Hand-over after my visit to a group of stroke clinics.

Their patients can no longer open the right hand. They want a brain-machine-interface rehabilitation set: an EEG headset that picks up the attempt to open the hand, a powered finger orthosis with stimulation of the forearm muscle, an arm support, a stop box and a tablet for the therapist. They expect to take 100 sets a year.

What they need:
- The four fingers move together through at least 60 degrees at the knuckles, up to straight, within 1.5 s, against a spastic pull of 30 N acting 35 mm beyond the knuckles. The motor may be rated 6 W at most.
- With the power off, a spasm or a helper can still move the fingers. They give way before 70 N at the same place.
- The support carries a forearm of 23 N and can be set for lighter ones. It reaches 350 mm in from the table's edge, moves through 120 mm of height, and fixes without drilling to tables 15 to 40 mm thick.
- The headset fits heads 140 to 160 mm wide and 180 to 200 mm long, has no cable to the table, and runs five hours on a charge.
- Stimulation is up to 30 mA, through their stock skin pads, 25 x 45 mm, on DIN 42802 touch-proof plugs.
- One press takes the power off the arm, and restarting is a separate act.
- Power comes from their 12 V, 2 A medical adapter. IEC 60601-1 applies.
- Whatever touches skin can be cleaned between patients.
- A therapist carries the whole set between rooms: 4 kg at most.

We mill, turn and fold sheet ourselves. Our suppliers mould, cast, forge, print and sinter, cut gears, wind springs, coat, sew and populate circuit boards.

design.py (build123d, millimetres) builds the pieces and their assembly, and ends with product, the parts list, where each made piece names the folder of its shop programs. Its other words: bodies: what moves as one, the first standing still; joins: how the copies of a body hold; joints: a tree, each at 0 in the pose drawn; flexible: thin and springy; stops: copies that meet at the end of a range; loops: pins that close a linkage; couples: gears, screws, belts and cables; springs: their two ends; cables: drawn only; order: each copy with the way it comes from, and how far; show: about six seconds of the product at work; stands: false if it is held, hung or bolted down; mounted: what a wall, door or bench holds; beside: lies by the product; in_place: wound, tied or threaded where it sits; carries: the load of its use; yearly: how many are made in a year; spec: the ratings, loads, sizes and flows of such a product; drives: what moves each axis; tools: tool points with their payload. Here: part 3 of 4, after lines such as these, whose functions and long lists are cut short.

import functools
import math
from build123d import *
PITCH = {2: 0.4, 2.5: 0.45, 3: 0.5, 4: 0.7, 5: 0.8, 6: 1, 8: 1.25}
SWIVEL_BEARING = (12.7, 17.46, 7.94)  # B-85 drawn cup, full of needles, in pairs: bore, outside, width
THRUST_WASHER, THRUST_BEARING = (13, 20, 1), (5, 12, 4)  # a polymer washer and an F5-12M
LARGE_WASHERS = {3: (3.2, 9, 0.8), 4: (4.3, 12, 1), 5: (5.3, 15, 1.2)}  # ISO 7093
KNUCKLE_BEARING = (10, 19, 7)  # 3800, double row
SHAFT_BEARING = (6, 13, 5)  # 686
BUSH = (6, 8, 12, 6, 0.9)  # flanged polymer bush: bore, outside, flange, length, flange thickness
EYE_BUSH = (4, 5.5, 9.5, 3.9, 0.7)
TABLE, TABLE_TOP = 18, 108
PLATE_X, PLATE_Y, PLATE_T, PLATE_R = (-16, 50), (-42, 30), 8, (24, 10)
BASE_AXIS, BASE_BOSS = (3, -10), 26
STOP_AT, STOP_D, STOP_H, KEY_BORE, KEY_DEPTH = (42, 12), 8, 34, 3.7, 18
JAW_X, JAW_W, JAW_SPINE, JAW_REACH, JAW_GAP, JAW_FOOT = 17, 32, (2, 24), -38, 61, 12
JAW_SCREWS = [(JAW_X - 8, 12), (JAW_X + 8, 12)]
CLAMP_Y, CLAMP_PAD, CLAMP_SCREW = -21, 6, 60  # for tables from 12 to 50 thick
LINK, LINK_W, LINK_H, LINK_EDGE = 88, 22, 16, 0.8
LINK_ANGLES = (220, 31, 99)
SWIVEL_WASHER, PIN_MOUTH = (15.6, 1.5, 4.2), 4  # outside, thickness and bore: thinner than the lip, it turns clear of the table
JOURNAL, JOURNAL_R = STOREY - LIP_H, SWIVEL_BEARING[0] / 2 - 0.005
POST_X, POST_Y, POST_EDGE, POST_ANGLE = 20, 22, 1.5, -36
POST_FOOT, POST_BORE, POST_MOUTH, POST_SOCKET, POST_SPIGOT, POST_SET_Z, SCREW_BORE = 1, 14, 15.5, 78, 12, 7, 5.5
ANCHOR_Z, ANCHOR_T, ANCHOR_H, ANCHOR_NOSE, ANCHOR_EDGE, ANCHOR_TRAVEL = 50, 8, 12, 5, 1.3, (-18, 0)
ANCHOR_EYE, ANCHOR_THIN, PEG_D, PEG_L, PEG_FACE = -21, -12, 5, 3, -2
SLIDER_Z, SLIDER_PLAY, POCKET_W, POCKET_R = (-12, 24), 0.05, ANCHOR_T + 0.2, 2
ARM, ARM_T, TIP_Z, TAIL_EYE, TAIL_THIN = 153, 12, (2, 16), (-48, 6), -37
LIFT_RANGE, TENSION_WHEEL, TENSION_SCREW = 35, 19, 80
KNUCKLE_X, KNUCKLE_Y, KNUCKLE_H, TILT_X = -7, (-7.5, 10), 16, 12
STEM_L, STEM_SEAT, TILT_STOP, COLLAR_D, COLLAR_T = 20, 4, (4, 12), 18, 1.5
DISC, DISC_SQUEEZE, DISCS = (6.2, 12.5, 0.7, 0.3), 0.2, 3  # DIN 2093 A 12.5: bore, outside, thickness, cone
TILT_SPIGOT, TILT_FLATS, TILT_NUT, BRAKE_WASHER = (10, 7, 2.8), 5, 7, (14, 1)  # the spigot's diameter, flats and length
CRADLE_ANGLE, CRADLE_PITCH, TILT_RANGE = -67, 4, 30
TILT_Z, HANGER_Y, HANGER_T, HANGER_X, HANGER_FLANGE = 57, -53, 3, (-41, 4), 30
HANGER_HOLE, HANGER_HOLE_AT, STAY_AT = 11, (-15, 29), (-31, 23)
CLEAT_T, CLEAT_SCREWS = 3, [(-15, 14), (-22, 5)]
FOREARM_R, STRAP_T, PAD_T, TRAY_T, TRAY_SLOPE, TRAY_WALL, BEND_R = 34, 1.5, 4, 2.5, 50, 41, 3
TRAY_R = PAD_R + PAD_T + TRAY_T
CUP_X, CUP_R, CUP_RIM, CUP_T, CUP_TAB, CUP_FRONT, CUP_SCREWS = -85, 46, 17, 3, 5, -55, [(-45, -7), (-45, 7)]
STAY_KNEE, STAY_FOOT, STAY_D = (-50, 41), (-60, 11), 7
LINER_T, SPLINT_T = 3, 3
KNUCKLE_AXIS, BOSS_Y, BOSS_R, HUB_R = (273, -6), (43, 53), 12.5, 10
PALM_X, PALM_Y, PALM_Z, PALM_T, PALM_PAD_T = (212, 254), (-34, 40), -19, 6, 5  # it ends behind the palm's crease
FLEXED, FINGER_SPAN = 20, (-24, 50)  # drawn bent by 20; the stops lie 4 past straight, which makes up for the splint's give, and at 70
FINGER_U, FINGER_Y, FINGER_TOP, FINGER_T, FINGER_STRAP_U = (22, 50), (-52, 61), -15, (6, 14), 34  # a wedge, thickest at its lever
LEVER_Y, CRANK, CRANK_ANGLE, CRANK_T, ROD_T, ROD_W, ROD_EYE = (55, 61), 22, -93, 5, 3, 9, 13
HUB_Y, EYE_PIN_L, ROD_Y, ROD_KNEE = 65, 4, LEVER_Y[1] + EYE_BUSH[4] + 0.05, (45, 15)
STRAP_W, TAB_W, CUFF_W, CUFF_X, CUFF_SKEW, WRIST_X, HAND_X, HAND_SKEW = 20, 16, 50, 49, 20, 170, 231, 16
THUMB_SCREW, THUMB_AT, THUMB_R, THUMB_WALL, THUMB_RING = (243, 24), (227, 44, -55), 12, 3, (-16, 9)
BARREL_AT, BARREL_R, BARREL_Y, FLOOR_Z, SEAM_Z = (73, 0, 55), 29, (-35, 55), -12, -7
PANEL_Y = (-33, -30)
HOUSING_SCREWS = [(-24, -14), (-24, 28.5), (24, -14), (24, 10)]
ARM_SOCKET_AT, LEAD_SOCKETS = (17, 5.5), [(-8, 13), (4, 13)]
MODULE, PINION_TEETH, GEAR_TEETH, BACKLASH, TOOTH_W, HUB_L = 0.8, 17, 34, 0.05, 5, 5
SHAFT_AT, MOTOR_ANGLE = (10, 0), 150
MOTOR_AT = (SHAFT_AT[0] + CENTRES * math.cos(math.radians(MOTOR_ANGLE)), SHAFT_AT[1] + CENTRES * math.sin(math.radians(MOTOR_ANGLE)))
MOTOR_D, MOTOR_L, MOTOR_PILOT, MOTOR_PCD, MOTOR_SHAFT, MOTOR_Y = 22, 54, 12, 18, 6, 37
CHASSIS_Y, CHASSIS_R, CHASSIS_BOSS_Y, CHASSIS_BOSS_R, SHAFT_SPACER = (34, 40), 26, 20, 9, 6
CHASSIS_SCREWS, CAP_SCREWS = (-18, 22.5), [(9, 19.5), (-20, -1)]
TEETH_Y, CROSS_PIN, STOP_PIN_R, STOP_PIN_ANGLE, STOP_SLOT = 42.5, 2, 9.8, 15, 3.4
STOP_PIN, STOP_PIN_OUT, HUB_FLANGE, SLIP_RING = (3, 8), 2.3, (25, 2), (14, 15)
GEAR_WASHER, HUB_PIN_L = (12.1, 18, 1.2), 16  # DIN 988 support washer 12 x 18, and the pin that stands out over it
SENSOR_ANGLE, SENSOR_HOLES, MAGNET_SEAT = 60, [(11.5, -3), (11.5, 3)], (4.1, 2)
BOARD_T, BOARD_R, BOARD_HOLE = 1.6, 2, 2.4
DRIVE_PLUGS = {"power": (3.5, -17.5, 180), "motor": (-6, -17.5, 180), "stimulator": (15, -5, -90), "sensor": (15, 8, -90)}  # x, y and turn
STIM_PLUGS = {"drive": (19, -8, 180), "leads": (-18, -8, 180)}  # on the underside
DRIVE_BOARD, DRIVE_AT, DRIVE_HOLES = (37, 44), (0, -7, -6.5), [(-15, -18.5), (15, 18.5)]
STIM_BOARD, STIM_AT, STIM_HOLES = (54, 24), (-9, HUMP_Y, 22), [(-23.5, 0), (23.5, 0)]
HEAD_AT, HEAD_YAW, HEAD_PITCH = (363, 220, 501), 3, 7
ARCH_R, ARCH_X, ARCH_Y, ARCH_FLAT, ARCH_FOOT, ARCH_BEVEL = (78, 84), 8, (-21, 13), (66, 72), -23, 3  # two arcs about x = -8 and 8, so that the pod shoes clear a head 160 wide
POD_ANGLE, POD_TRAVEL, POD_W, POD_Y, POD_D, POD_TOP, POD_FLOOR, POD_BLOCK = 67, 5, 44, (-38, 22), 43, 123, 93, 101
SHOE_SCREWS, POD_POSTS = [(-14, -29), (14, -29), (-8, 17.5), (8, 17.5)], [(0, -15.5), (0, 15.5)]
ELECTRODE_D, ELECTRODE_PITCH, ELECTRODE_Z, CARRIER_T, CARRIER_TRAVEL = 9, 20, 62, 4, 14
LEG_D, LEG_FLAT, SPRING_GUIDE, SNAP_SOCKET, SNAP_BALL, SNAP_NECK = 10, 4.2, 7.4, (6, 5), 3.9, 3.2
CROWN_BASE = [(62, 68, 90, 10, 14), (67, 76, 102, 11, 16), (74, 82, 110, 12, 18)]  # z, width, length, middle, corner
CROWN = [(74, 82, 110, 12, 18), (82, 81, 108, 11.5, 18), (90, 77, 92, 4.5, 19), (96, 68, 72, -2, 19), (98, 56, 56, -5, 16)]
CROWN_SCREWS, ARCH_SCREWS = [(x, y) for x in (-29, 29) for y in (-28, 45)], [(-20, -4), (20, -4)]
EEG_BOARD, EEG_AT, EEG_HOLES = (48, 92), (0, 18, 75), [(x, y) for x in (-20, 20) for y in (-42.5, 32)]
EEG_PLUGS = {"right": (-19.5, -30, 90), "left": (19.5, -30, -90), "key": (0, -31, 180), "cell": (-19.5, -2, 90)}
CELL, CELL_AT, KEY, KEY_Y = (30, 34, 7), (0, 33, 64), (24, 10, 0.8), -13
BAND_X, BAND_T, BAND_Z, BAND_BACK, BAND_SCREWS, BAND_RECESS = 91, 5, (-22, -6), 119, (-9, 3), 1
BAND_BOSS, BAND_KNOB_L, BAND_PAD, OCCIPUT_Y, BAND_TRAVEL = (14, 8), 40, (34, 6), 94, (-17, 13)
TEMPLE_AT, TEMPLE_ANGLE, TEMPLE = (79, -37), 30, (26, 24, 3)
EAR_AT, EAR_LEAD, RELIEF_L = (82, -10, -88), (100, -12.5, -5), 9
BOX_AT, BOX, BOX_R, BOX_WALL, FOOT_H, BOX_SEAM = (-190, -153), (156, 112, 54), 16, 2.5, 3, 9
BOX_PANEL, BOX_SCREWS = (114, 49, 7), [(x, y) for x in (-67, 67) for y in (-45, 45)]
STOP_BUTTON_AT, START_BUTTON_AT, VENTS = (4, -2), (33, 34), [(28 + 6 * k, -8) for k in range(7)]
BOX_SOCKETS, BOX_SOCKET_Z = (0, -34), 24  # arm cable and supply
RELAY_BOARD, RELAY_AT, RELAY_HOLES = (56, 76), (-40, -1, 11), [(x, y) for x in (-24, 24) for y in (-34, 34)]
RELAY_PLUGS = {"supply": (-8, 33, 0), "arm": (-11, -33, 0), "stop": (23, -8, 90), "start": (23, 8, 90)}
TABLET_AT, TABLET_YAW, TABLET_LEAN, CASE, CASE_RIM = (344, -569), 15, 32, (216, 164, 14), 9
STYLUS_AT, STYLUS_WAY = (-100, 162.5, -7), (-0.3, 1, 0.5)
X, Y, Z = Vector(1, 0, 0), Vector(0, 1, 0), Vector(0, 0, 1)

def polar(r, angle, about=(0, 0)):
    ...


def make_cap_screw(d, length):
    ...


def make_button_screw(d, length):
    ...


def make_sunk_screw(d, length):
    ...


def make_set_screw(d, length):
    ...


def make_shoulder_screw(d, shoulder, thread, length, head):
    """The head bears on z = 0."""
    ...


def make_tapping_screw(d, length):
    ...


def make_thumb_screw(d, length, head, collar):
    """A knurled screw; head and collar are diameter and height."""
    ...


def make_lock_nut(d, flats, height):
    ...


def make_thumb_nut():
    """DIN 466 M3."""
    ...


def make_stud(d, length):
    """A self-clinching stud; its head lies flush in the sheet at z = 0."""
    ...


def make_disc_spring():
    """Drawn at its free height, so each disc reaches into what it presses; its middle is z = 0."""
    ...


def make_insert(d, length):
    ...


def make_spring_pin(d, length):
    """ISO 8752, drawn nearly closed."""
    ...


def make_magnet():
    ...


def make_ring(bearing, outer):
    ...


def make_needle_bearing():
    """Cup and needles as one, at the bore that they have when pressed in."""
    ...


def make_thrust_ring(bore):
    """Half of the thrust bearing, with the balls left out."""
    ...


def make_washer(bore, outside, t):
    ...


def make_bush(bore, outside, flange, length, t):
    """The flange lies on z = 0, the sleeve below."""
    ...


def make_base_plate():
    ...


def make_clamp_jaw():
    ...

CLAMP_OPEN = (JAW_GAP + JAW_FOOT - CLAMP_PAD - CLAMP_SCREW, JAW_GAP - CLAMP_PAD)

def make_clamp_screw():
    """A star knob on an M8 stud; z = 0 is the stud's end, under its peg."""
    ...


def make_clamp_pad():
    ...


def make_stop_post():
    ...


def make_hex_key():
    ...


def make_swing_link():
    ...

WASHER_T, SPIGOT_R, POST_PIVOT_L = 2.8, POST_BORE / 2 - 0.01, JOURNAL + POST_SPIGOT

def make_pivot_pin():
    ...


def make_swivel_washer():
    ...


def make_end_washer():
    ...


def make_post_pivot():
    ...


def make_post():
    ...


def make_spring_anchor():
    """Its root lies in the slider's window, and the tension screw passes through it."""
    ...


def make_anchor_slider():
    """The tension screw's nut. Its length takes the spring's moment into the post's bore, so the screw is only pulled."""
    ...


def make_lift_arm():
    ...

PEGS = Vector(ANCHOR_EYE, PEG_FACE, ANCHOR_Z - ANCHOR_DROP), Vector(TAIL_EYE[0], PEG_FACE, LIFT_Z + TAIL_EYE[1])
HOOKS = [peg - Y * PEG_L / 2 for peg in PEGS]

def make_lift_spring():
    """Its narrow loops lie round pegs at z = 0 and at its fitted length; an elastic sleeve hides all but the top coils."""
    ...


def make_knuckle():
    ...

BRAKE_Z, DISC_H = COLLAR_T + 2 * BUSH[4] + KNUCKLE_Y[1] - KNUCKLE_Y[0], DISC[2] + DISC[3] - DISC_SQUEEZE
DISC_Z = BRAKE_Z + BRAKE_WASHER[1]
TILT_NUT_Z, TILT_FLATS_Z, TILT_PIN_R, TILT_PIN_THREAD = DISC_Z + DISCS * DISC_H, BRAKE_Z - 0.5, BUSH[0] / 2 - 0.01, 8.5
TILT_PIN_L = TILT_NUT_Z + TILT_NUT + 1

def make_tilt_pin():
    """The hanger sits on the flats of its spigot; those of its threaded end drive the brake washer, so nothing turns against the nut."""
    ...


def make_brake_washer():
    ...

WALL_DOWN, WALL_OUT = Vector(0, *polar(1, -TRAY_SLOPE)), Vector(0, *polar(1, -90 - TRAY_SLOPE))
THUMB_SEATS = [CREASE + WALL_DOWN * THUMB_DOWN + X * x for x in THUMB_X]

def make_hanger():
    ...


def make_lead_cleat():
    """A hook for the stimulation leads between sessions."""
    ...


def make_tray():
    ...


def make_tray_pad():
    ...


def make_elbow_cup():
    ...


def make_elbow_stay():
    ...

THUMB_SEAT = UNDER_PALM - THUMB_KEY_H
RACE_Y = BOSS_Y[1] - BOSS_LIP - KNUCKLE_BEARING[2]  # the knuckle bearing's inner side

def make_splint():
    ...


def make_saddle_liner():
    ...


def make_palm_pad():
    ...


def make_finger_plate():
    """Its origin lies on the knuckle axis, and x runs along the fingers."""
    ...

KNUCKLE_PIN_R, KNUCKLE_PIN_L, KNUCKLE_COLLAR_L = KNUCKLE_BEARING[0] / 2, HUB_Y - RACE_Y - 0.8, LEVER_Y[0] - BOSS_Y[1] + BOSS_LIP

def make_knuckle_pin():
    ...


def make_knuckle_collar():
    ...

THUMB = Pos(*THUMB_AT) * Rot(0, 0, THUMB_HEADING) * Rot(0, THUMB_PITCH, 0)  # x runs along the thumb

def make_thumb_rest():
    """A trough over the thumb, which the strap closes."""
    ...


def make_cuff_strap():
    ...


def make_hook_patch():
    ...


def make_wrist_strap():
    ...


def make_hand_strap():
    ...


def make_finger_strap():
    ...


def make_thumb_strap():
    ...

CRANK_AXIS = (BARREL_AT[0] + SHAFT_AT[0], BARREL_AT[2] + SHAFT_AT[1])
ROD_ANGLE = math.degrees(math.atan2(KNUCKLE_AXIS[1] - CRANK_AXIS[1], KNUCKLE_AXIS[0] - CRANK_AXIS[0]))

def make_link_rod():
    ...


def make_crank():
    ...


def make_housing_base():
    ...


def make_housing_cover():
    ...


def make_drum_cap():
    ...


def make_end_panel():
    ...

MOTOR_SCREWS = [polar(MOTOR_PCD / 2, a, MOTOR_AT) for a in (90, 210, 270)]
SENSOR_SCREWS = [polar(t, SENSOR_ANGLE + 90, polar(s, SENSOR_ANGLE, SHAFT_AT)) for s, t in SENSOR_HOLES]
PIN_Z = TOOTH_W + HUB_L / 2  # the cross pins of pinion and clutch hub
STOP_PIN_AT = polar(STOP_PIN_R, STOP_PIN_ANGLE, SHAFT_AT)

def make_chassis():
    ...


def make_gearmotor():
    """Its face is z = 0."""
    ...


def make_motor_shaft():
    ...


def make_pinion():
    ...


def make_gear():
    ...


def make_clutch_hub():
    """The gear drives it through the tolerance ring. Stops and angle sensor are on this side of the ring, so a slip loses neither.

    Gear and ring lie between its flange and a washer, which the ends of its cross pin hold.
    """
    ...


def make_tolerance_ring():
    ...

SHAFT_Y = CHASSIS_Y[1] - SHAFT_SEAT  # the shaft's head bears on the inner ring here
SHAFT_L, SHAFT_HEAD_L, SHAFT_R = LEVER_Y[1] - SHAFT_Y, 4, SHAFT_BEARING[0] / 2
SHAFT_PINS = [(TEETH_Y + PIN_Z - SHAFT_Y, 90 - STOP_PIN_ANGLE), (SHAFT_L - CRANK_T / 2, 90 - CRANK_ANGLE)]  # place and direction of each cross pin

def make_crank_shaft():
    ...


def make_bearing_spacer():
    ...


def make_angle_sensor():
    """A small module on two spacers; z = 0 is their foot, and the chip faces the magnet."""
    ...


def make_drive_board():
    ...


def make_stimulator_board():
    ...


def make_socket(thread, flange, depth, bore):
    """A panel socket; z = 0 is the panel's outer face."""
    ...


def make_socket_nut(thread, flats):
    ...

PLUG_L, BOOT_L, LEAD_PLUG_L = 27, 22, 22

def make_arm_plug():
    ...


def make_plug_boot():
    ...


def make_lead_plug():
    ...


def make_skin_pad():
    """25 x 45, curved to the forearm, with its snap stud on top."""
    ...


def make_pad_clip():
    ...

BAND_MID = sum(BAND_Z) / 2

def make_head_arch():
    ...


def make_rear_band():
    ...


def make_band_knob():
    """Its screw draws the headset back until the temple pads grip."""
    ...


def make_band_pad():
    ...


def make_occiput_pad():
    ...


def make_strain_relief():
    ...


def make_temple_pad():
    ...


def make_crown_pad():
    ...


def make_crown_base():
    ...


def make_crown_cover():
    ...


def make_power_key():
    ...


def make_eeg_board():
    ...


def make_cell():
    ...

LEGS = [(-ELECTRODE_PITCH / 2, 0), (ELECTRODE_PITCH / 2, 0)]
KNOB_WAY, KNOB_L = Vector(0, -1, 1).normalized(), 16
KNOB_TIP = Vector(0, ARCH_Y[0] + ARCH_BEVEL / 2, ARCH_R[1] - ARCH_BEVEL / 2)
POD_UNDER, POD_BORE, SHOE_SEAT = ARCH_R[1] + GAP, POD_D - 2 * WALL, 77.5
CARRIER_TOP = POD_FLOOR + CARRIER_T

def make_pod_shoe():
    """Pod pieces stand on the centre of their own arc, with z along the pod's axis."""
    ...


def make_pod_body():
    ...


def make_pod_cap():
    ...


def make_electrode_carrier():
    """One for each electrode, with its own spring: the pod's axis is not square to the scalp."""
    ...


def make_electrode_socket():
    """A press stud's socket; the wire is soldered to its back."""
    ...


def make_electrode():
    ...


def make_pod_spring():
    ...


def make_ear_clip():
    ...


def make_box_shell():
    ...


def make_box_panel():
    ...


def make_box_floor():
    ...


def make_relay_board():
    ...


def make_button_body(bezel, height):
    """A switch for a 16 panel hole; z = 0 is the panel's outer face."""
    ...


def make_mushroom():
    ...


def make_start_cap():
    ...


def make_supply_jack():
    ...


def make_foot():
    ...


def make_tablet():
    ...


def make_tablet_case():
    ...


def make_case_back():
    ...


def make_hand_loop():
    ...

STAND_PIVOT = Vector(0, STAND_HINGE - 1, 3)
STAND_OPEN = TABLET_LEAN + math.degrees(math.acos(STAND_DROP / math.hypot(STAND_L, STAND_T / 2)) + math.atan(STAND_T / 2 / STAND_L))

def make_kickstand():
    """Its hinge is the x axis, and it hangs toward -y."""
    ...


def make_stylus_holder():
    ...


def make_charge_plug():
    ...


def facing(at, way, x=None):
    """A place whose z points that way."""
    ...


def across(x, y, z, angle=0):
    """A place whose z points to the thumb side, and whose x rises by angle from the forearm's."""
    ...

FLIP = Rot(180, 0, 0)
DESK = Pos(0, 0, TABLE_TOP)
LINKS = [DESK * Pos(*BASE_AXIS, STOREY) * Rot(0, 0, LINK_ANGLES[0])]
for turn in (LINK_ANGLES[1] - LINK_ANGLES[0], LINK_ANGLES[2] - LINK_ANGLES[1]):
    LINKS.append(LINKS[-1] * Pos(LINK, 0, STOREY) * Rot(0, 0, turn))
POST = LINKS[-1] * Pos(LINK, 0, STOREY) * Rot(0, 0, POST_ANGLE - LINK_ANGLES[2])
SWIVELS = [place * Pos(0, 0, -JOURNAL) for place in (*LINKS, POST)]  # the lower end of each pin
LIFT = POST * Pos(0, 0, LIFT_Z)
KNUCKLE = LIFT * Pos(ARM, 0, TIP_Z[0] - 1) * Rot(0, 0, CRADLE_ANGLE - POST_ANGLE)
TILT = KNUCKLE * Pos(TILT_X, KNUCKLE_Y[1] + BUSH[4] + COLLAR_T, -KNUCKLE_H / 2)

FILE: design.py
ARM_FRAME = TILT * Rot(0, CRADLE_PITCH, 0) * Pos(0, -HANGER_Y, -TILT_Z)
HOUSING = ARM_FRAME * Pos(*BARREL_AT)
FINGERS = ARM_FRAME * Pos(KNUCKLE_AXIS[0], 0, KNUCKLE_AXIS[1]) * Rot(0, FLEXED, 0)
CRANK_PIN = polar(CRANK, CRANK_ANGLE, CRANK_AXIS)
FINGER_PIN = polar(CRANK, CRANK_ANGLE, KNUCKLE_AXIS)
on_tilt = lambda z: TILT * Rot(0, CRADLE_PITCH, 0) * facing((0, -z, 0), -Y, X)
on_knuckle = lambda y: FINGERS * facing((0, y, 0), Y)
on_shaft = lambda y, angle=0: HOUSING * across(SHAFT_AT[0], y, SHAFT_AT[1], angle)
on_motor = lambda y, angle=0: HOUSING * across(MOTOR_AT[0], y, MOTOR_AT[1], angle)
on_panel = lambda x, z, y=PANEL_Y[0]: HOUSING * facing((x, y, z), -Y, X)
PINION_ANGLE = MOTOR_ANGLE + 180 + 180 / PINION_TEETH + (MOTOR_ANGLE - STOP_PIN_ANGLE) * GEAR_TEETH / PINION_TEETH - 9 * 360 / PINION_TEETH  # in mesh
SKIN_PADS = [ARM_FRAME * Pos(x, 0, 0) * Rot(angle, 0, 0) for x, angle in ((-9, 48), (4, 94))]
PAD_CLIPS = [place * Pos(0, 0, FOREARM_R) * Rot(0, 0, angle) for place, angle in zip(SKIN_PADS, (25, 70))]
HEAD = DESK * Pos(*HEAD_AT) * Rot(0, 0, HEAD_YAW) * Rot(HEAD_PITCH, 0, 0)
PODS = [HEAD * Pos(side * ARCH_X, 0, 0) * Rot(0, side * POD_ANGLE, 0) for side in (-1, 1)]
CARRIERS = [pod * Pos(*at) for pod in PODS for at in LEGS]
OCCIPUT = HEAD * facing((0, OCCIPUT_Y + PALM_PAD_T + BAND_PAD[1], BAND_MID), -Y)  # the end of the band's screw
STOP_BOX = DESK * Pos(*BOX_AT, 0)
BOX_REAR = [STOP_BOX * facing((x, BOX[1] / 2, BOX_SOCKET_Z), Y, X) for x in BOX_SOCKETS]
BUTTONS = [STOP_BOX * Pos(*at, BOX[2]) for at in (STOP_BUTTON_AT, START_BUTTON_AT)]
TABLET = DESK * Pos(*TABLET_AT, -2 * math.sin(math.radians(TABLET_LEAN))) * Rot(0, 0, TABLET_YAW) * Rot(90 + TABLET_LEAN, 0, 0)
ARM_SOCKETS = [on_panel(*ARM_SOCKET_AT), BOX_REAR[0]]
BOARDS = [(HOUSING * Pos(*DRIVE_AT), DRIVE_HOLES), (HOUSING * Pos(*STIM_AT), STIM_HOLES), (HEAD * Pos(*EEG_AT), EEG_HOLES), (STOP_BOX * Pos(*RELAY_AT), RELAY_HOLES)]

if __name__ == "__main__":
    def copies(piece, places):
        return [place * piece for place in places]

    RACES = [place * Pos(0, 0, JOURNAL - THRUST_WASHER[2] - k * SWIVEL_BEARING[2]) for place in SWIVELS for k in (2, 1)]
    under_post = lambda z: SWIVELS[3] * Pos(0, 0, -LARGE_WASHERS[5][2] - z)
    SHAFT_RACES = [on_shaft(SHAFT_Y), on_shaft(CHASSIS_Y[1] - SHAFT_BEARING[2])]
    BUSHES = [*[LIFT * facing((0, side * ARM_T / 2, 0), side * Y) for side in (-1, 1)], LIFT * Pos(ARM, 0, TIP_Z[0]) * FLIP, LIFT * Pos(ARM, 0, TIP_Z[1]),
              *[KNUCKLE * facing((TILT_X, y, -KNUCKLE_H / 2), y * Y) for y in KNUCKLE_Y]]
    PIN_ENDS, KNUCKLE_END = [place * FLIP for place in SWIVELS[:3]], on_knuckle(RACE_Y) * FLIP
    M3_INSERTS = [*[HOUSING * Pos(x, y, SEAM_Z) * FLIP for x, y in HOUSING_SCREWS], *[STOP_BOX * Pos(x, y, BOX_SEAM) * FLIP for x, y in BOX_SCREWS],
                  *[HEAD * facing((side * BAND_X, y, BAND_MID), side * X) for side in (-1, 1) for y in BAND_SCREWS],
                  *[pod * facing(KNOB_TIP + KNOB_WAY * 11.5, KNOB_WAY) for pod in PODS], ARM_FRAME * facing((STAY_FOOT[0], HANGER_Y, STAY_FOOT[1]), -Y),
                  ARM_FRAME * Pos(*THUMB_SCREW, THUMB_SEAT) * FLIP, ARM_FRAME * across(FINGER_PIN[0], LEVER_Y[1], FINGER_PIN[1])]
    ROD_EYES = [ARM_FRAME * across(x, ROD_Y, z) for x, z in (CRANK_PIN, FINGER_PIN)]
    THUMB_CLAMP = ARM_FRAME * Pos(*THUMB_SCREW, THUMB_SEAT - THUMB_WALL) * FLIP
    CLAMP = DESK * Pos(JAW_X, CLAMP_Y, -TABLE - CLAMP_PAD)
    through_shaft = lambda z, angle, length: on_shaft(SHAFT_Y) * facing((*polar(-length / 2, angle), z), (*polar(1, angle), 0))
    on_board = lambda k, z=BOARD_T: [BOARDS[k][0] * Pos(x, y, z) for x, y in BOARDS[k][1]]

    assembly = Compound(children=[
        DESK * make_base_plate(),  # Base plate-1
        DESK * Pos(JAW_X, 0, 0) * make_clamp_jaw(),  # Clamp jaw-1
        *copies(make_sunk_screw(6, 20), [DESK * Pos(*at, PLATE_T) for at in JAW_SCREWS]),  # Jaw screw
        CLAMP * make_clamp_screw(),  # Clamp screw-1
        CLAMP * make_clamp_pad(),  # Clamp pad-1
        DESK * Pos(*STOP_AT, PLATE_T) * make_stop_post(),  # Stop post-1
        DESK * Pos(*STOP_AT, 0) * FLIP * make_sunk_screw(4, 16),  # Stop post screw-1
        DESK * Pos(*STOP_AT, PLATE_T + STOP_H - KEY_DEPTH) * Rot(0, 0, 120) * make_hex_key(),  # Hex key-1
        *copies(make_swing_link(), LINKS),  # Swing link
        *copies(make_pivot_pin(), SWIVELS[:3]),  # Pivot pin
        *copies(make_needle_bearing(), RACES),  # Swivel bearing
        *copies(make_washer(*THRUST_WASHER), [place * Pos(0, 0, JOURNAL - THRUST_WASHER[2]) for place in SWIVELS]),  # Thrust washer
        *copies(make_swivel_washer(), PIN_ENDS),  # Swivel washer
        *copies(make_sunk_screw(3, 8), [place * Pos(0, 0, SWIVEL_WASHER[1]) for place in PIN_ENDS]),  # Swivel screw
        SWIVELS[3] * make_post_pivot(),  # Post pivot-1
        POST * make_post(),  # Post-1
        POST * facing((0, -POST_Y / 2 + 0.01, POST_SET_Z), -Y) * make_set_screw(4, 4),  # Post set screw-1
        under_post(0) * make_washer(*LARGE_WASHERS[5]),  # Post washer-1
        under_post(THRUST_BEARING[2] / 2) * make_thrust_ring(THRUST_BEARING[0] + 0.2),  # Thrust housing ring-1
        under_post(THRUST_BEARING[2]) * make_thrust_ring(THRUST_BEARING[0] + 0.02),  # Thrust shaft ring-1
        under_post(THRUST_BEARING[2]) * FLIP * make_thumb_screw(5, TENSION_SCREW, (TENSION_WHEEL, 4), (10, 1)),  # Tension screw-1
        POST * Pos(0, 0, POST_SPIGOT + 0.1) * make_lock_nut(5, 8, 6.2),  # Lock nut-1
        POST * Pos(0, 0, ANCHOR_Z) * make_anchor_slider(),  # Anchor slider-1

        POST * Pos(0, 0, ANCHOR_Z) * make_spring_anchor(),  # Spring anchor-1
        POST * facing(HOOKS[0], PEGS[1] - PEGS[0], Y.cross(PEGS[1] - PEGS[0])) * make_lift_spring(),  # Lift spring-1
        *copies(make_shoulder_screw(PEG_D, PEG_L, 4, 6, (9, 2.5)), [POST * facing(peg - Y * PEG_L, -Y) for peg in PEGS]),  # Spring peg
        LIFT * make_lift_arm(),  # Lift arm-1
        *copies(make_bush(*BUSH), BUSHES),  # Bush
        LIFT * facing((0, -POST_Y / 2, 0), -Y) * make_shoulder_screw(6, 18, 4, 4, (9, 2.5)),  # Lift pin-1
        KNUCKLE * Pos(0, 0, STEM_L - STEM_SEAT) * make_shoulder_screw(6, STEM_L, 5, 9.5, (10, 4.5)),  # Swivel stem-1
        KNUCKLE * make_knuckle(),  # Knuckle-1
        KNUCKLE * facing((0, KNUCKLE_Y[1] - TILT_STOP[1] / 2, -KNUCKLE_H / 2), Y) * make_spring_pin(*TILT_STOP),  # Tilt stop pin-1
        on_tilt(0) * make_tilt_pin(),  # Tilt pin-1
        on_tilt(BRAKE_Z) * make_brake_washer(),  # Brake washer-1
        *copies(make_disc_spring(), [on_tilt(DISC_Z + (k + 0.5) * DISC_H - DISC_SQUEEZE / 2) * Rot(180 * k, 0, 0) for k in range(DISCS)]),  # Disc spring
        on_tilt(TILT_NUT_Z) * make_lock_nut(6, 10, TILT_NUT),  # Tilt nut-1
        on_tilt(-HANGER_T) * FLIP * make_washer(*LARGE_WASHERS[4]),  # Tilt washer-1
        on_tilt(-HANGER_T - LARGE_WASHERS[4][2]) * FLIP * make_button_screw(4, 8),  # Tilt screw-1
        ARM_FRAME * make_hanger(),  # Hanger-1
        ARM_FRAME * make_tray(),  # Tray-1
        *copies(make_stud(3, 12), [ARM_FRAME * facing(at - WALL_OUT * TRAY_T, WALL_OUT) for at in THUMB_SEATS]),  # Tray stud
        *copies(make_thumb_nut(), [ARM_FRAME * facing(at + WALL_OUT * HANGER_T, WALL_OUT) for at in THUMB_SEATS]),  # Thumb nut
        ARM_FRAME * make_tray_pad(),  # Tray pad-1
        ARM_FRAME * make_elbow_cup(),  # Elbow cup-1
        *copies(make_sunk_screw(3, 12), [ARM_FRAME * Pos(*at, TRAY_T - TRAY_R) for at in CUP_SCREWS]),  # Cup screw
        ARM_FRAME * make_lead_cleat(),  # Lead cleat-1
        *copies(make_button_screw(3, 10), [ARM_FRAME * facing((x, HANGER_Y - CLEAT_T, z), -Y) for x, z in CLEAT_SCREWS]),  # Cleat screw
        *copies(make_lock_nut(3, 5.5, 4), [*[ARM_FRAME * Pos(*at, -TRAY_R - CUP_TAB) * FLIP for at in CUP_SCREWS], *[ARM_FRAME * across(x, HANGER_Y + HANGER_T, z) for x, z in (*CLEAT_SCREWS, STAY_AT)]]),  # Small lock nut
        ARM_FRAME * make_elbow_stay(),  # Elbow stay-1
        ARM_FRAME * facing((STAY_AT[0], HANGER_Y - STAY_D - 1, STAY_AT[1]), -Y) * make_button_screw(3, 16),  # Stay screw-1
        ARM_FRAME * make_splint(),  # Splint-1
        ARM_FRAME * make_saddle_liner(),  # Saddle liner-1
        ARM_FRAME * Pos(0, 0, PALM_Z) * make_palm_pad(),  # Palm pad-1
        ARM_FRAME * make_thumb_rest(),  # Thumb rest-1
        THUMB_CLAMP * make_washer(*LARGE_WASHERS[3]),  # Thumb washer-1
        ARM_FRAME * make_hook_patch(),  # Hook patch-1
        ARM_FRAME * Pos(CUFF_X, 0, 0) * make_cuff_strap(),  # Cuff strap-1
        ARM_FRAME * Pos(WRIST_X, 0, 0) * make_wrist_strap(),  # Wrist strap-1
        ARM_FRAME * Pos(HAND_X, 0, 0) * Rot(0, 0, 180 + HAND_SKEW) * make_hand_strap(),  # Hand strap-1
        ARM_FRAME * THUMB * make_thumb_strap(),  # Thumb strap-1
        FINGERS * make_finger_plate(),  # Finger plate-1
        FINGERS * Pos(FINGER_STRAP_U, 0, 0) * make_finger_strap(),  # Finger strap-1
        on_knuckle(HUB_Y - KNUCKLE_PIN_L) * make_knuckle_pin(),  # Knuckle pin-1
        KNUCKLE_END * make_end_washer(),  # End washer-1
        KNUCKLE_END * Pos(0, 0, WASHER_T) * make_sunk_screw(4, 10),  # End screw-1
        on_knuckle(LEVER_Y[0] - KNUCKLE_COLLAR_L) * make_knuckle_collar(),  # Knuckle collar-1
        on_knuckle(RACE_Y) * make_ring(KNUCKLE_BEARING, True),  # Knuckle outer ring-1
        on_knuckle(RACE_Y) * make_ring(KNUCKLE_BEARING, False),  # Knuckle inner ring-1
        ROD_EYES[0] * Rot(0, 0, -ROD_ANGLE) * make_link_rod(),  # Link rod-1
        *copies(make_bush(*EYE_BUSH), [eye * FLIP for eye in ROD_EYES]),  # Eye bush
        *copies(make_shoulder_screw(4, EYE_PIN_L, 3, 4.5, (8, 2.5)), [eye * Pos(0, 0, LEVER_Y[1] + EYE_PIN_L - ROD_Y) for eye in ROD_EYES]),  # Eye pin
        on_shaft(LEVER_Y[1] - CRANK_T, CRANK_ANGLE) * make_crank(),  # Crank-1
        HOUSING * make_housing_base(),  # Housing base-1
        HOUSING * make_housing_cover(),  # Housing cover-1
        HOUSING * make_drum_cap(),  # Drum cap-1
        HOUSING * make_end_panel(),  # End panel-1
        HOUSING * make_chassis(),  # Chassis-1
        on_motor(MOTOR_Y) * make_gearmotor(),  # Gearmotor-1
        on_motor(MOTOR_Y, PINION_ANGLE) * make_motor_shaft(),  # Motor shaft-1
        *copies(make_cap_screw(2, 6), [HOUSING * across(x, CHASSIS_Y[1], z) for x, z in MOTOR_SCREWS]),  # Motor screw
        on_motor(TEETH_Y, PINION_ANGLE) * make_pinion(),  # Pinion-1
        on_motor(TEETH_Y, PINION_ANGLE) * facing((-5, 0, PIN_Z), X) * make_spring_pin(CROSS_PIN, 10),  # Pinion pin-1
        on_shaft(TEETH_Y, STOP_PIN_ANGLE) * make_gear(),  # Gear-1
        on_shaft(TEETH_Y) * make_tolerance_ring(),  # Tolerance ring-1
        on_shaft(TEETH_Y, STOP_PIN_ANGLE) * make_clutch_hub(),  # Clutch hub-1
        on_shaft(TEETH_Y + TOOTH_W) * make_washer(*GEAR_WASHER),  # Gear washer-1
        HOUSING * across(STOP_PIN_AT[0], CHASSIS_Y[1] + STOP_PIN_OUT - STOP_PIN[1], STOP_PIN_AT[1]) * make_spring_pin(*STOP_PIN),  # Finger stop pin-1
        on_shaft(SHAFT_Y) * make_crank_shaft(),  # Crank shaft-1
        through_shaft(*SHAFT_PINS[0], HUB_PIN_L) * make_spring_pin(CROSS_PIN, HUB_PIN_L),  # Hub pin-1
        through_shaft(*SHAFT_PINS[1], 12) * make_spring_pin(CROSS_PIN, 12),  # Cross pin-1
        *copies(make_ring(SHAFT_BEARING, True), SHAFT_RACES),  # Shaft outer ring
        *copies(make_ring(SHAFT_BEARING, False), SHAFT_RACES),  # Shaft inner ring
        on_shaft(SHAFT_Y + SHAFT_BEARING[2]) * make_bearing_spacer(),  # Bearing spacer-1
        on_shaft(SHAFT_Y - SHAFT_HEAD_L) * make_magnet(),  # Sensor magnet-1
        on_shaft(CHASSIS_BOSS_Y, SENSOR_ANGLE) * make_angle_sensor(),  # Angle sensor-1
        *copies(make_cap_screw(2, 8), [HOUSING * facing((x, CHASSIS_BOSS_Y - 4, z), -Y) for x, z in SENSOR_SCREWS]),  # Sensor screw
        *copies(make_button_screw(3, 6), [HOUSING * Pos(x, sum(CHASSIS_Y) / 2, FLOOR_Z) * FLIP for x in CHASSIS_SCREWS]),  # Chassis screw
        *copies(make_sunk_screw(3, 20), [HOUSING * across(x, BARREL_Y[1], z) for x, z in CAP_SCREWS]),  # Cap screw
        *copies(make_button_screw(3, 14), [HOUSING * Pos(x, y, FLOOR_Z - 3) * FLIP for x, y in HOUSING_SCREWS]),  # Housing screw
        *copies(make_button_screw(3, 12), [ARM_FRAME * facing((STAY_FOOT[0], HANGER_Y - STAY_D - 1, STAY_FOOT[1]), -Y)]),  # Stay foot screw
        *copies(make_button_screw(3, 8), [THUMB_CLAMP * Pos(0, 0, LARGE_WASHERS[3][2]), *[STOP_BOX * Pos(x, y, FOOT_H + 3) * FLIP for x, y in BOX_SCREWS]]),  # Button screw
        *copies(make_insert(3, 5), M3_INSERTS),  # Insert
        BOARDS[0][0] * make_drive_board(),  # Drive board-1
        BOARDS[1][0] * make_stimulator_board(),  # Stimulator board-1
        BOARDS[2][0] * make_eeg_board(),  # EEG board-1
        BOARDS[3][0] * make_relay_board(),  # Relay board-1
        *copies(make_tapping_screw(2.2, 6.5), on_board(0)),  # Drive board screw
        *copies(make_tapping_screw(2.2, 6.5), [*[place * FLIP for place in on_board(1, 0)], *on_board(2), *on_board(3)]),  # Board screw
        *copies(make_socket(9, 12, 12, 7), ARM_SOCKETS),  # Arm socket
        *copies(make_socket_nut(9, 11), [place * Pos(0, 0, -t - 2) for place, t in zip(ARM_SOCKETS, (PANEL_Y[1] - PANEL_Y[0], BOX_WALL))]),  # Arm socket nut
        *copies(make_arm_plug(), ARM_SOCKETS),  # Arm plug
        *copies(make_plug_boot(), [place * Pos(0, 0, PLUG_L) for place in ARM_SOCKETS]),  # Plug boot
        *copies(make_socket(6, 8, 9, 3), [on_panel(*at) for at in LEAD_SOCKETS]),  # Lead socket
        *copies(make_socket_nut(6, 8), [on_panel(*at, PANEL_Y[1] + 2) for at in LEAD_SOCKETS]),  # Lead socket nut
        *copies(make_lead_plug(), [on_panel(*at) for at in LEAD_SOCKETS]),  # Lead plug
        *copies(make_skin_pad(), SKIN_PADS),  # Skin pad
        *copies(make_pad_clip(), PAD_CLIPS),  # Pad clip
        HEAD * make_head_arch(),  # Head arch-1
        HEAD * make_rear_band(),  # Rear band-1
        *copies(make_button_screw(3, 8), [HEAD * facing((side * (BAND_X + BAND_T - BAND_RECESS), y, BAND_MID), side * X) for side in (-1, 1) for y in BAND_SCREWS]),  # Band screw
        HEAD * facing((0, BAND_BACK, BAND_MID), -Y) * make_insert(6, BAND_BOSS[1]),  # Band insert-1
        OCCIPUT * Pos(0, 0, -BAND_KNOB_L) * FLIP * make_band_knob(),  # Band knob-1
        OCCIPUT * make_band_pad(),  # Band pad-1
        OCCIPUT * Pos(0, 0, BAND_PAD[1]) * make_occiput_pad(),  # Occiput pad-1
        *copies(make_strain_relief(), [HEAD * Pos(side * EAR_LEAD[0], *EAR_LEAD[1:]) for side in (-1, 1)]),  # Strain relief
        *copies(make_temple_pad(), [HEAD * Pos(side * TEMPLE_AT[0], TEMPLE_AT[1], BAND_MID) * Rot(0, 0, -side * TEMPLE_ANGLE) * facing((-side * TEMPLE[2] / 2, 0, 0), -side * X, Y) for side in (-1, 1)]),  # Temple pad
        HEAD * make_crown_base(),  # Crown base-1
        HEAD * make_crown_cover(),  # Crown cover-1
        HEAD * Pos(0, 4, CROWN_BASE[0][0] - LINER_T) * make_crown_pad(),  # Crown pad-1
        HEAD * Pos(0, KEY_Y, CROWN[-1][0] - KEY[2]) * make_power_key(),  # Power key-1
        HEAD * Pos(*CELL_AT) * make_cell(),  # Cell-1
        *copies(make_tapping_screw(2.2, 6.5), [HEAD * Pos(*at, CROWN_BASE[0][0] + 2.5) * FLIP for at in ARCH_SCREWS]),  # Arch screw
        *copies(make_tapping_screw(2.2, 9.5), [*[HEAD * Pos(*at, CROWN[0][0] - 3) * FLIP for at in CROWN_SCREWS], *[pod * Pos(*at, POD_FLOOR - 3) * FLIP for pod in PODS for at in POD_POSTS]]),  # Shell screw
        *copies(make_pod_shoe(), PODS),  # Pod shoe
        *copies(make_pod_body(), PODS),  # Pod body
        *copies(make_pod_cap(), PODS),  # Pod cap
        *copies(make_tapping_screw(2.2, 13), [pod * Pos(*at, SHOE_SEAT) * FLIP for pod in PODS for at in SHOE_SCREWS]),  # Shoe screw
        *copies(make_thumb_screw(3, KNOB_L, (9, 4), (6, 1)), [pod * facing(KNOB_TIP + KNOB_WAY * KNOB_L, KNOB_WAY) for pod in PODS]),  # Pod knob
        *copies(make_electrode_carrier(), CARRIERS),  # Electrode carrier
        *copies(make_electrode_socket(), [place * Pos(0, 0, ELECTRODE_Z) for place in CARRIERS]),  # Electrode socket
        *copies(make_electrode(), [place * Pos(0, 0, ELECTRODE_Z) for place in CARRIERS]),  # Electrode
        *copies(make_pod_spring(), [place * Pos(0, 0, CARRIER_TOP) for place in CARRIERS]),  # Pod spring
        *copies(make_ear_clip(), [HEAD * Pos(side * EAR_AT[0], *EAR_AT[1:]) for side in (-1, 1)]),  # Ear clip
        STOP_BOX * make_box_floor(),  # Box floor-1
        STOP_BOX * make_box_shell(),  # Box shell-1
        STOP_BOX * make_box_panel(),  # Box panel-1
        *copies(make_foot(), [STOP_BOX * Pos(x, y, FOOT_H) for x in (-52, 52) for y in (-42, 42)]),  # Foot
        BUTTONS[0] * make_button_body(21, 6),  # Stop switch-1
        BUTTONS[0] * make_mushroom(),  # Stop mushroom-1
        BUTTONS[1] * make_button_body(20, 2),  # Start switch-1
        BUTTONS[1] * make_start_cap(),  # Start cap-1
        *copies(make_socket_nut(16, 19), [place * Pos(0, 0, -BOX_WALL - 2) for place in BUTTONS]),  # Switch nut
        BOX_REAR[1] * make_supply_jack(),  # Supply jack-1
        BOX_REAR[1] * Pos(0, 0, -BOX_WALL - 2) * make_socket_nut(8, 10),  # Jack nut-1
        TABLET * make_tablet(),  # Tablet-1
        TABLET * make_tablet_case(),  # Tablet case-1
        TABLET * make_case_back(),  # Case back-1
        TABLET * make_hand_loop(),  # Hand loop-1
        TABLET * Pos(STAND_PIVOT) * Rot(-STAND_OPEN, 0, 0) * make_kickstand(),  # Kickstand-1
        TABLET * facing(STYLUS_AT, STYLUS_WAY) * make_stylus_holder(),  # Stylus holder-1
        TABLET * Pos(-CASE[0] / 2, 98, -8) * make_charge_plug(),  # Charge plug-1
    ])


# ================================================================ product
def at(place, *point):
    return [round(v, 3) for v in (place * Pos(*point)).position]


def way(place, direction):
    return [round(v, 6) for v in (place * Pos(direction)).position - place.position]


def numbered(name, *numbers):
    return [f"{name}-{k}" for k in numbers]


def one(*names):
    return [f"{name}-1" for name in names]


def first(name, count):
    return numbered(name, *range(1, count + 1))


def thread(d, z0, z1, male=True, pitch=None, place=(0, 0)):
    return {"male": male, "d": d, "pitch": pitch or PITCH[d], "from": [*place, z0], "to": [*place, z1]}


def made(material, finish, *names, **words):
    return {name: {"folder": name.lower().replace(" ", "_"), "material": material, "finish": finish, **words} for name in names}


def bought(what, material, finish, grams, *threads):
    return {"bought": what, "material": material, "finish": finish, "grams": grams, **({"threads": list(threads)} if threads else {})}


def put(names, place=Location(), direction=Z, travel=40):
    return {"put": names if isinstance(names, list) else [names], "from": way(place, direction), "travel": travel}


def group(name, steps, place=Location(), direction=Z, travel=60):
    return [{"group": name, "steps": steps}, put("@" + name, place, direction, travel)]


def hinge(name, on, moves, place, axis, span=None, **words):
    return {"name": name, "type": "hinge", "on": on, "moves": moves, "at": at(place, 0, 0, 0), "axis": way(place, axis), **({"range": list(span)} if span else {}), **words}


def slide(name, on, moves, place, span, **words):
    return {**hinge(name, on, moves, place, Z, span, **words), "type": "slide"}


def run(body, place, *points):
    return [[body, at(place, *point)] for point in points]


def cable(d, finish, points):
    """A cable through points; at each it heads from the one before to the one after."""
    heading = lambda k: list((Vector(points[min(k + 1, len(points) - 1)][1]) - Vector(points[max(k - 1, 0)][1])).normalized())
    return {"d": d, "finish": finish, "through": [[*point, heading(k)] for k, point in enumerate(points)]}


def plug_of(body, board, plug, pin=0, rise=8):
    """The start of a wire at a pin of a board's plug; the stimulator's point down."""
    x, y, turn = (DRIVE_PLUGS, STIM_PLUGS, EEG_PLUGS, RELAY_PLUGS)[board][plug]
    dx, dy = polar(pin, turn % 180)
    return run(body, BOARDS[board][0], *[(x + dx, y + dy, -z if board == 1 else BOARD_T + z) for z in (0.5, rise)])


def swivel_parts(k):
    """What stays in the seat of swivel k."""
    return [*numbered("Swivel bearing", 2 * k - 1, 2 * k), f"Thrust washer-{k}"]


def swivel_steps(k):
    return [put(copy) for copy in swivel_parts(k)]


def link_steps(k):
    """Link k and all that it carries go into the bearings below it; the support is built from the post down."""
    post = [put("Post pivot-1"), put("Post washer-1", direction=-Z), put(one("Thrust housing ring", "Thrust shaft ring"), direction=-Z), put("Tension screw-1", direction=-Z, travel=100),
            put("Lock nut-1", travel=60), *group("post", [put("Post-1"), put("Anchor slider-1", direction=-Z, travel=80), put("Spring anchor-1", POST, -X)], travel=70), put("Post set screw-1", POST, -Y)]
    link = [put(f"Swing link-{k}"), put(f"Pivot pin-{k}"), *swivel_steps(k + 1), *(link_steps(k + 1) if k < 3 else post)]
    return [*group(f"link {k}", link), put(f"Swivel washer-{k}", direction=-Z, travel=12), put(f"Swivel screw-{k}", direction=-Z, travel=14)]


def pod_steps(k):
    pod, pair = PODS[k - 1], (2 * k - 1, 2 * k)
    carriers = [step for n in pair for step in group(f"carrier {n}", [put(f"Electrode carrier-{n}"), put(f"Electrode socket-{n}", pod, -Z)], pod, Z, 70)]
    return [*group(f"pod {k}", [put(f"Pod body-{k}", pod), put(f"Insert-{12 + k}", pod, KNOB_WAY, 20), *carriers, put(numbered("Pod spring", *pair), pod),
                                put(f"Pod cap-{k}", pod), put(numbered("Shell screw", 3 + 2 * k, 4 + 2 * k), pod, -Z, 25)], pod),
            put(f"Pod shoe-{k}", pod, -Z, 25), put(numbered("Shoe screw", *range(4 * k - 3, 4 * k + 1)), pod, -Z, 25),
            put(numbered("Electrode", *pair), pod, -Z, 15), put(f"Pod knob-{k}", pod, KNOB_WAY, 25)]


def head_wires(side):
    """Two electrode wires and the ear lead of one side; they lie in the arch's groove."""
    k, plug = (1, "right") if side < 0 else (2, "left")
    groove = lambda *angles: run("base", HEAD, *[(side * (ARCH_X + polar(ARCH_R[1] - 1.2, a)[0]), -12.5, polar(ARCH_R[1] - 1.2, a)[1]) for a in angles])
    out = lambda pin: plug_of("base", 2, plug, pin, 7) + run("base", HEAD, (side * 25, -12.5, 83), (side * 29, -12.5, 75), (side * 35, -12.5, 71)) + groove(57, 48, 39)
    wires = [cable(0.8, "white plastic", out(x / 10) + run(f"pod {k}", PODS[k - 1], (7, -12.5, 86), (7, -12.5, 95), (x / 2 + 1, -10.5, 108), (x, -12.5, 115))
                   + run(f"carrier {n}", CARRIERS[n - 1], (x / 5, -11, 102), (0, -8, 95.5), (0, -2.5, 95), (0, 0, 91), (0, 0, ELECTRODE_Z + SNAP_SOCKET[1]))) for n, (x, _) in enumerate(LEGS, 2 * k - 1)]
    (x, y, z), (u, v, w) = EAR_AT, EAR_LEAD
    ear = [(u - 7.5, v, -0.5), (u - 3, v, -0.5), (u, v, w + 2.4), (u, v, w - 3), (u, v, w - RELIEF_L), (u, v, -24), (u - 1, -12, -45), (u - 3, y, -95), (u - 10, y, -128), (x, y, -120), (x, y, z - 10)]
    return [*wires, cable(1.3, "#e4ded4 plastic", out(0) + groove(28, 17, 8, 3) + run("base", HEAD, *[(side * x, y, z) for x, y, z in ear]))]


ALUMINIUM, SHEET, STAINLESS, BLACK, WHITE, GREY = "aluminium 6061-T6", "aluminium 5052-H32", "stainless steel 303", "#1a1b1e anodised", "#f4f4f2 plastic", "#45474c plastic"
GEARMOTOR = "DC motor 22 x 54, 12 V 6 W, 6000 rpm, planetary gearhead 250:1, 1.3 Nm, cross-drilled 6 mm shaft on two ball bearings for 150 N at 10 mm"
ARM_LEAD, STOP_BUTTON, START_BUTTON = "push-pull cable plug 12, 2 poles, with bend relief", "emergency stop switch 16, latching, 2 NC, 24 V 3 A", "push switch 16, green, 1 NO, 24 V 3 A"
THRUST_RACE, KNUCKLE_RACE = "thrust ball bearing F5-12M, 5 x 12 x 4", "double row angular contact ball bearing 3800-2RS, 10 x 19 x 7"
RUGGED_CASE, STAR_SCREW, BAND_SCREW = "rugged tablet case with kickstand and hand loop", "star knob screw M8 x 60 with thrust pad", "nylon knurled screw M6 x 40 with swivel pad 34"
STANDARD = {
    "Jaw screw": "ISO10642 M6x20", "Stop post screw": "ISO10642 M4x16", "End screw": "ISO10642 M4x10", "Cap screw": "ISO10642 M3x20", "Post set screw": "ISO4026 M4x4",
    "Swivel screw": "ISO10642 M3x8", "Cup screw": "ISO10642 M3x12", "Cleat screw": "ISO7380 M3x10", "Small lock nut": "ISO10511 M3", "Stay screw": "ISO7380 M3x16", "Chassis screw": "ISO7380 M3x6", "Housing screw": "ISO7380 M3x14",
    "Stay foot screw": "ISO7380 M3x12", "Button screw": "ISO7380 M3x8", "Band screw": "ISO7380 M3x8", "Motor screw": "ISO4762 M2x6", "Sensor screw": "ISO4762 M2x8",
    "Drive board screw": "TAPPING 2.2x6.5", "Board screw": "TAPPING 2.2x6.5", "Shell screw": "TAPPING 2.2x9.5", "Shoe screw": "TAPPING 2.2x13", "Arch screw": "TAPPING 2.2x6.5",
    "Lock nut": "ISO7040 M5", "Insert": "INSERT M3x5", "Tray stud": "STUD M3x12", "Thumb nut": "DIN466 M3", "Tilt screw": "ISO7380 M4x8", "Tilt nut": "ISO7040 M6",
    "Shaft outer ring": "BEARING 686", "Shaft inner ring": "BEARING 686", "Band insert": "INSERT M6x8", "Foot": "FOOT 10x3"}
STOP_WAY = Vector(STOP_AT) - Vector(BASE_AXIS)
STOP_ANGLE, STOP_SHORT = math.degrees(math.atan2(STOP_WAY.Y, STOP_WAY.X)), math.degrees(math.asin((LINK_W + STOP_D) / 2 / STOP_WAY.length))
BASE_SWING = [round(angle - LINK_ANGLES[0], 1) for angle in (STOP_ANGLE + STOP_SHORT, STOP_ANGLE + 360 - STOP_SHORT)]

FOLD = [round(side * (180 - math.degrees(math.asin((LINK_W + TENSION_WHEEL) / 2 / LINK))) + LINK_ANGLES[1] - LINK_ANGLES[2], 1) for side in (-1, 1)]
SWIVEL_RANGE, OVER_BOX = (-149.5, 31.5), {"lift": 15}
CLAMP_TURNS = [360 * (TABLE - opening) / PITCH[8] for opening in CLAMP_OPEN[::-1]]
CRADLE_PARTS = one("Tilt pin", "Brake washer", "Tilt nut", "Tilt washer", "Tilt screw", "Hanger", "Lead cleat", "Tray", "Tray pad", "Elbow cup", "Elbow stay", "Stay screw", "Stay foot screw")
ORTHOSIS_PARTS = one("Splint", "Saddle liner", "Palm pad", "Thumb rest", "Thumb washer", "Hook patch", "Cuff strap", "Wrist strap", "Hand strap", "Thumb strap", "Knuckle outer ring", "Housing base", "Housing cover",
                     "Drum cap", "End panel", "Chassis", "Finger stop pin", "Gearmotor", "Bearing spacer", "Angle sensor", "Drive board", "Stimulator board", "Button screw", "Arm socket",
                     "Arm socket nut", "Arm plug", "Plug boot")
PAIRS = ("Tray stud", "Thumb nut", "Cup screw", "Cleat screw", "Shaft outer ring", "Sensor screw", "Chassis screw", "Cap screw", "Drive board screw", "Board screw", "Lead socket", "Lead socket nut", "Lead plug", "Skin pad", "Pad clip")
ELECTRODES = [(n, (n + 1) // 2) for n in range(1, 5)]  # each with its pod

product = {
    "name": "BMI upper limb rehabilitation orthosis",
    "yearly": 100,
    "pieces": {
        **made(ALUMINIUM, BLACK, "Base plate", "Clamp jaw", "Stop post", "Swing link", "Post", "Lift arm", "Knuckle"),
        **made(ALUMINIUM, "aluminium", "Chassis", "Crank", "Link rod", "Bearing spacer"),
        **made(SHEET, "black paint", "Hanger", "Tray"),
        **made(STAINLESS, "stainless steel", "Swivel washer", "End washer", "Crank shaft", "Knuckle pin", "Knuckle collar", "Spring anchor"),
        **made("brass C360", "brass", "Anchor slider", threads=[thread(5, SLIDER_Z[0], -ANCHOR_H / 2, False)]),
        **made("alloy steel 42CrMo4", "blackened steel", "Pinion", "Gear", "Clutch hub"),
        **made("alloy steel 42CrMo4", "blackened steel", "Tilt pin", threads=[thread(6, TILT_NUT_Z - 1.5, TILT_PIN_L)]),
        **made("case-hardening steel 16MnCr5", "blackened steel", "Pivot pin", "Post pivot"),
        **made("stainless steel 304", "stainless steel", "Pod spring", "Brake washer"),
        **made("PA12", WHITE, "Splint", "Finger plate", "Thumb rest", "Housing base", "Housing cover", "Drum cap", "Crown cover", "Pod body", "Pod cap", "Box floor", "Box shell", "Box panel"),
        **made("PA12", GREY, "Head arch", "Rear band", "Crown base", "Pod shoe", "Electrode carrier"),
        **made("PA12", "#c4c4c8 plastic", "End panel"),
        **made("PA12", "#1d2030 plastic", "Elbow cup"),
        **made("PA12", "black plastic", "Elbow stay", "Lead cleat"),
        **made("foam", "black foam", "Tray pad", "Saddle liner", "Palm pad", "Temple pad", "Crown pad", "Occiput pad"),
        **made("fabric", "#f1efe6 fabric", "Cuff strap", "Wrist strap", "Hand strap", "Finger strap", "Thumb strap"),
        **made("FR4", "green plastic", "Drive board", "Stimulator board", "EEG board", "Relay board"),
        **{name: {"bought": what} for name, what in STANDARD.items()},
        "Clamp screw": bought(STAR_SCREW, "steel", "blackened steel", 45, thread(8, 0, -CLAMP_SCREW)),
        "Clamp pad": bought(STAR_SCREW, "PA6", "black plastic", 3),
        "Hex key": bought("hex key 3, short", "steel", "chrome", 3),
        "Swivel bearing": bought("full complement drawn cup needle bearing B-85, 12.7 x 17.46 x 7.94, C0 8 kN", "steel", "steel", 5),
        "Thrust washer": bought("polymer thrust washer 13 x 20 x 1", "acetal (POM)", "black plastic", 0.3),
        **{f"Thrust {ring} ring": bought(THRUST_RACE, "steel", "steel", 1) for ring in ("housing", "shaft")},
        **{name: bought(f"large washer ISO 7093 M{d}", "steel", "blackened steel", grams) for name, d, grams in (("Thumb washer", 3, 0.3), ("Tilt washer", 4, 0.8), ("Post washer", 5, 1.4))},
        **{f"Knuckle {ring} ring": bought(KNUCKLE_RACE, "steel", "steel", grams) for ring, grams in (("outer", 4.8), ("inner", 3.2))},
        **{name: bought(f"spring pin ISO 8752 {size}", "spring steel", "blackened steel", grams)
           for name, size, grams in (("Tilt stop pin", "4 x 12", 0.7), ("Finger stop pin", "3 x 8", 0.3), ("Hub pin", "2 x 16", 0.3), ("Cross pin", "2 x 12", 0.2), ("Pinion pin", "2 x 10", 0.2))},
        "Tension screw": bought("fully threaded screw M5 x 80, 12.9, with pressed-on knurled knob 19", "steel", "blackened steel", 22, thread(5, 0, -TENSION_SCREW)),
        "Pod knob": bought("nylon knurled screw M3 x 16", "PA6", WHITE, 0.5, thread(3, 0, -KNOB_L)),
        "Band knob": bought(BAND_SCREW, "PA6", "black plastic", 5, thread(6, 0, -BAND_KNOB_L)),
        "Band pad": bought(BAND_SCREW, "PA6", "black plastic", 3),
        "Bush": bought("flanged polymer plain bearing 6 x 8 x 6", "acetal (POM)", "#55565a plastic", 0.3),
        "Eye bush": bought("flanged polymer plain bearing 4 x 5.5 x 4", "acetal (POM)", "#55565a plastic", 0.1),
        # It is taut at both lift stops at every setting. The anchor floats a forearm of 14 N at the top of its travel, where it stands, 23 N at 11 lower, and 28 N at the bottom.
        "Lift spring": bought("extension spring 2.2 x 17, EN 10270-1 DH, 21.5 coils, 3.42 N/mm, 67.5 mm free between the pegs, no initial tension, with reduced loops and sleeve", "spring steel", "blackened steel", 36),
        "Spring peg": bought("low head shoulder screw 5 x 3, M4", "steel", "blackened steel", 2, thread(4, -PEG_L, -PEG_L - 6)),
        "Lift pin": bought("low head shoulder screw 6 x 18, M4", "stainless steel", "stainless steel", 6, thread(4, -18, -22)),
        "Swivel stem": bought("shoulder screw ISO 7379 6 x 20, M5", "steel", "blackened steel", 9, thread(5, -STEM_L, -STEM_L - 9.5)),
        # The nut sets the brake: 600 N on the two bushes' flanges give 1.1 Nm, and cradle and orthosis turn it with 0.5 Nm.
        "Disc spring": {**bought("disc spring DIN 2093 A 12.5", "spring steel", "blackened steel", 0.5), "flexible": True},
        "Eye pin": bought("low head shoulder screw 4 x 4, M3", "stainless steel", "stainless steel", 1.5, thread(3, -EYE_PIN_L, -EYE_PIN_L - 4.5)),
        "Gearmotor": bought(GEARMOTOR, "steel", "zinc steel", 92, *[thread(2, 0, -5, False, place=(x - MOTOR_AT[0], MOTOR_AT[1] - y)) for x, y in MOTOR_SCREWS]),
        "Motor shaft": bought(GEARMOTOR, "steel", "steel", 3),
        "Tolerance ring": bought("torque limiting tolerance ring 14 x 15 x 5, 2 Nm", "stainless steel", "stainless steel", 0.4),
        "Gear washer": bought("support washer DIN 988 12 x 18 x 1.2", "spring steel", "blackened steel", 1.3),
        "Sensor magnet": bought("disc magnet 4 x 2, N35, magnetised across its diameter", "steel", "chrome", 0.2),
        "Hook patch": bought("self-adhesive hook tape 20 x 38", "fabric", "#f1efe6 fabric", 0.3),
        "Angle sensor": bought("magnetic angle sensor module AS5600, 3.3 V", "FR4", "green plastic", 1),
        "Arm socket": bought("push-pull panel socket M9, 2 poles, 5 A", "brass", "chrome", 5, thread(9, 0, -10, pitch=0.5)),
        "Arm socket nut": bought("panel nut M9 x 0.5", "brass", "chrome", 0.6, thread(9, 0, 2, False, 0.5)),
        "Arm plug": bought(ARM_LEAD, "brass", "chrome", 14),
        "Plug boot": bought(ARM_LEAD, "rubber", "black rubber", 1.5),
        "Lead socket": bought("touch-proof panel socket DIN 42802, M6", "PA6", "black plastic", 0.6, thread(6, 0, -7, pitch=0.5)),
        "Lead socket nut": bought("panel nut M6 x 0.5", "PA6", "black plastic", 0.1, thread(6, 0, 2, False, 0.5)),
        "Lead plug": bought("touch-proof plug DIN 42802", "PP", "#d8402e plastic", 0.6),
        "Skin pad": bought("hydrogel stimulation electrode 25 x 45 with snap stud", "foam", "#dedede plastic", 1.5),
        "Pad clip": bought("electrode snap clip", "PP", "#b8342c plastic", 0.6),
        "Power key": bought("membrane key switch with two LEDs, 3.3 V", "PET", "#e6e6e6 plastic", 0.4),
        "Cell": bought("lithium polymer cell 703034, 3.7 V 700 mAh, with protection and thermistor", "aluminium", "aluminium", 14),
        "Electrode": bought("dry silver chloride comb electrode 9 with 3.9 snap stud", "ABS", "#9a9a98 plastic", 0.3),
        "Electrode socket": bought("spring socket for a 3.9 snap stud, with solder back", "brass", "chrome", 0.5),
        "Strain relief": bought("cable sleeve 1.3 x 9", "rubber", "black rubber", 0.1),
        "Ear clip": bought("silver chloride ear clip electrode", "PA6", "#33343a plastic", 1.5),
        "Stop switch": bought(STOP_BUTTON, "PA6", "black plastic", 14, thread(16, 0, -12, pitch=1)),
        "Stop mushroom": bought(STOP_BUTTON, "PA6", "#c8281e plastic", 5),
        "Start switch": bought(START_BUTTON, "PA6", "black plastic", 9, thread(16, 0, -12, pitch=1)),
        "Start cap": bought(START_BUTTON, "PC", "#1f9d55 plastic", 1),
        "Switch nut": bought("panel nut M16 x 1", "PA6", "black plastic", 0.5, thread(16, 0, 2, False, 1)),
        "Supply jack": {"bought": "JACK 5.5x2.1"},
        "Jack nut": bought("panel nut M8 x 1", "brass", "chrome", 0.6, thread(8, 0, 2, False, 1)),
        "Tablet": bought("tablet computer", "aluminium", "#b4b5ba paint", 480),
        "Tablet case": bought(RUGGED_CASE, "TPU", "#2a2a2d plastic", 110),
        "Case back": bought(RUGGED_CASE, "PC", "#b9babf plastic", 105),
        "Hand loop": bought(RUGGED_CASE, "PA6", "#1b1b1d plastic", 28),
        "Kickstand": bought(RUGGED_CASE, "PC", "#353538 plastic", 45),
        "Stylus holder": bought("stylus holder plug", "TPU", "#4a4a50 plastic", 1),
        "Charge plug": bought("tablet supply plug", "PC", "black plastic", 3),
    },
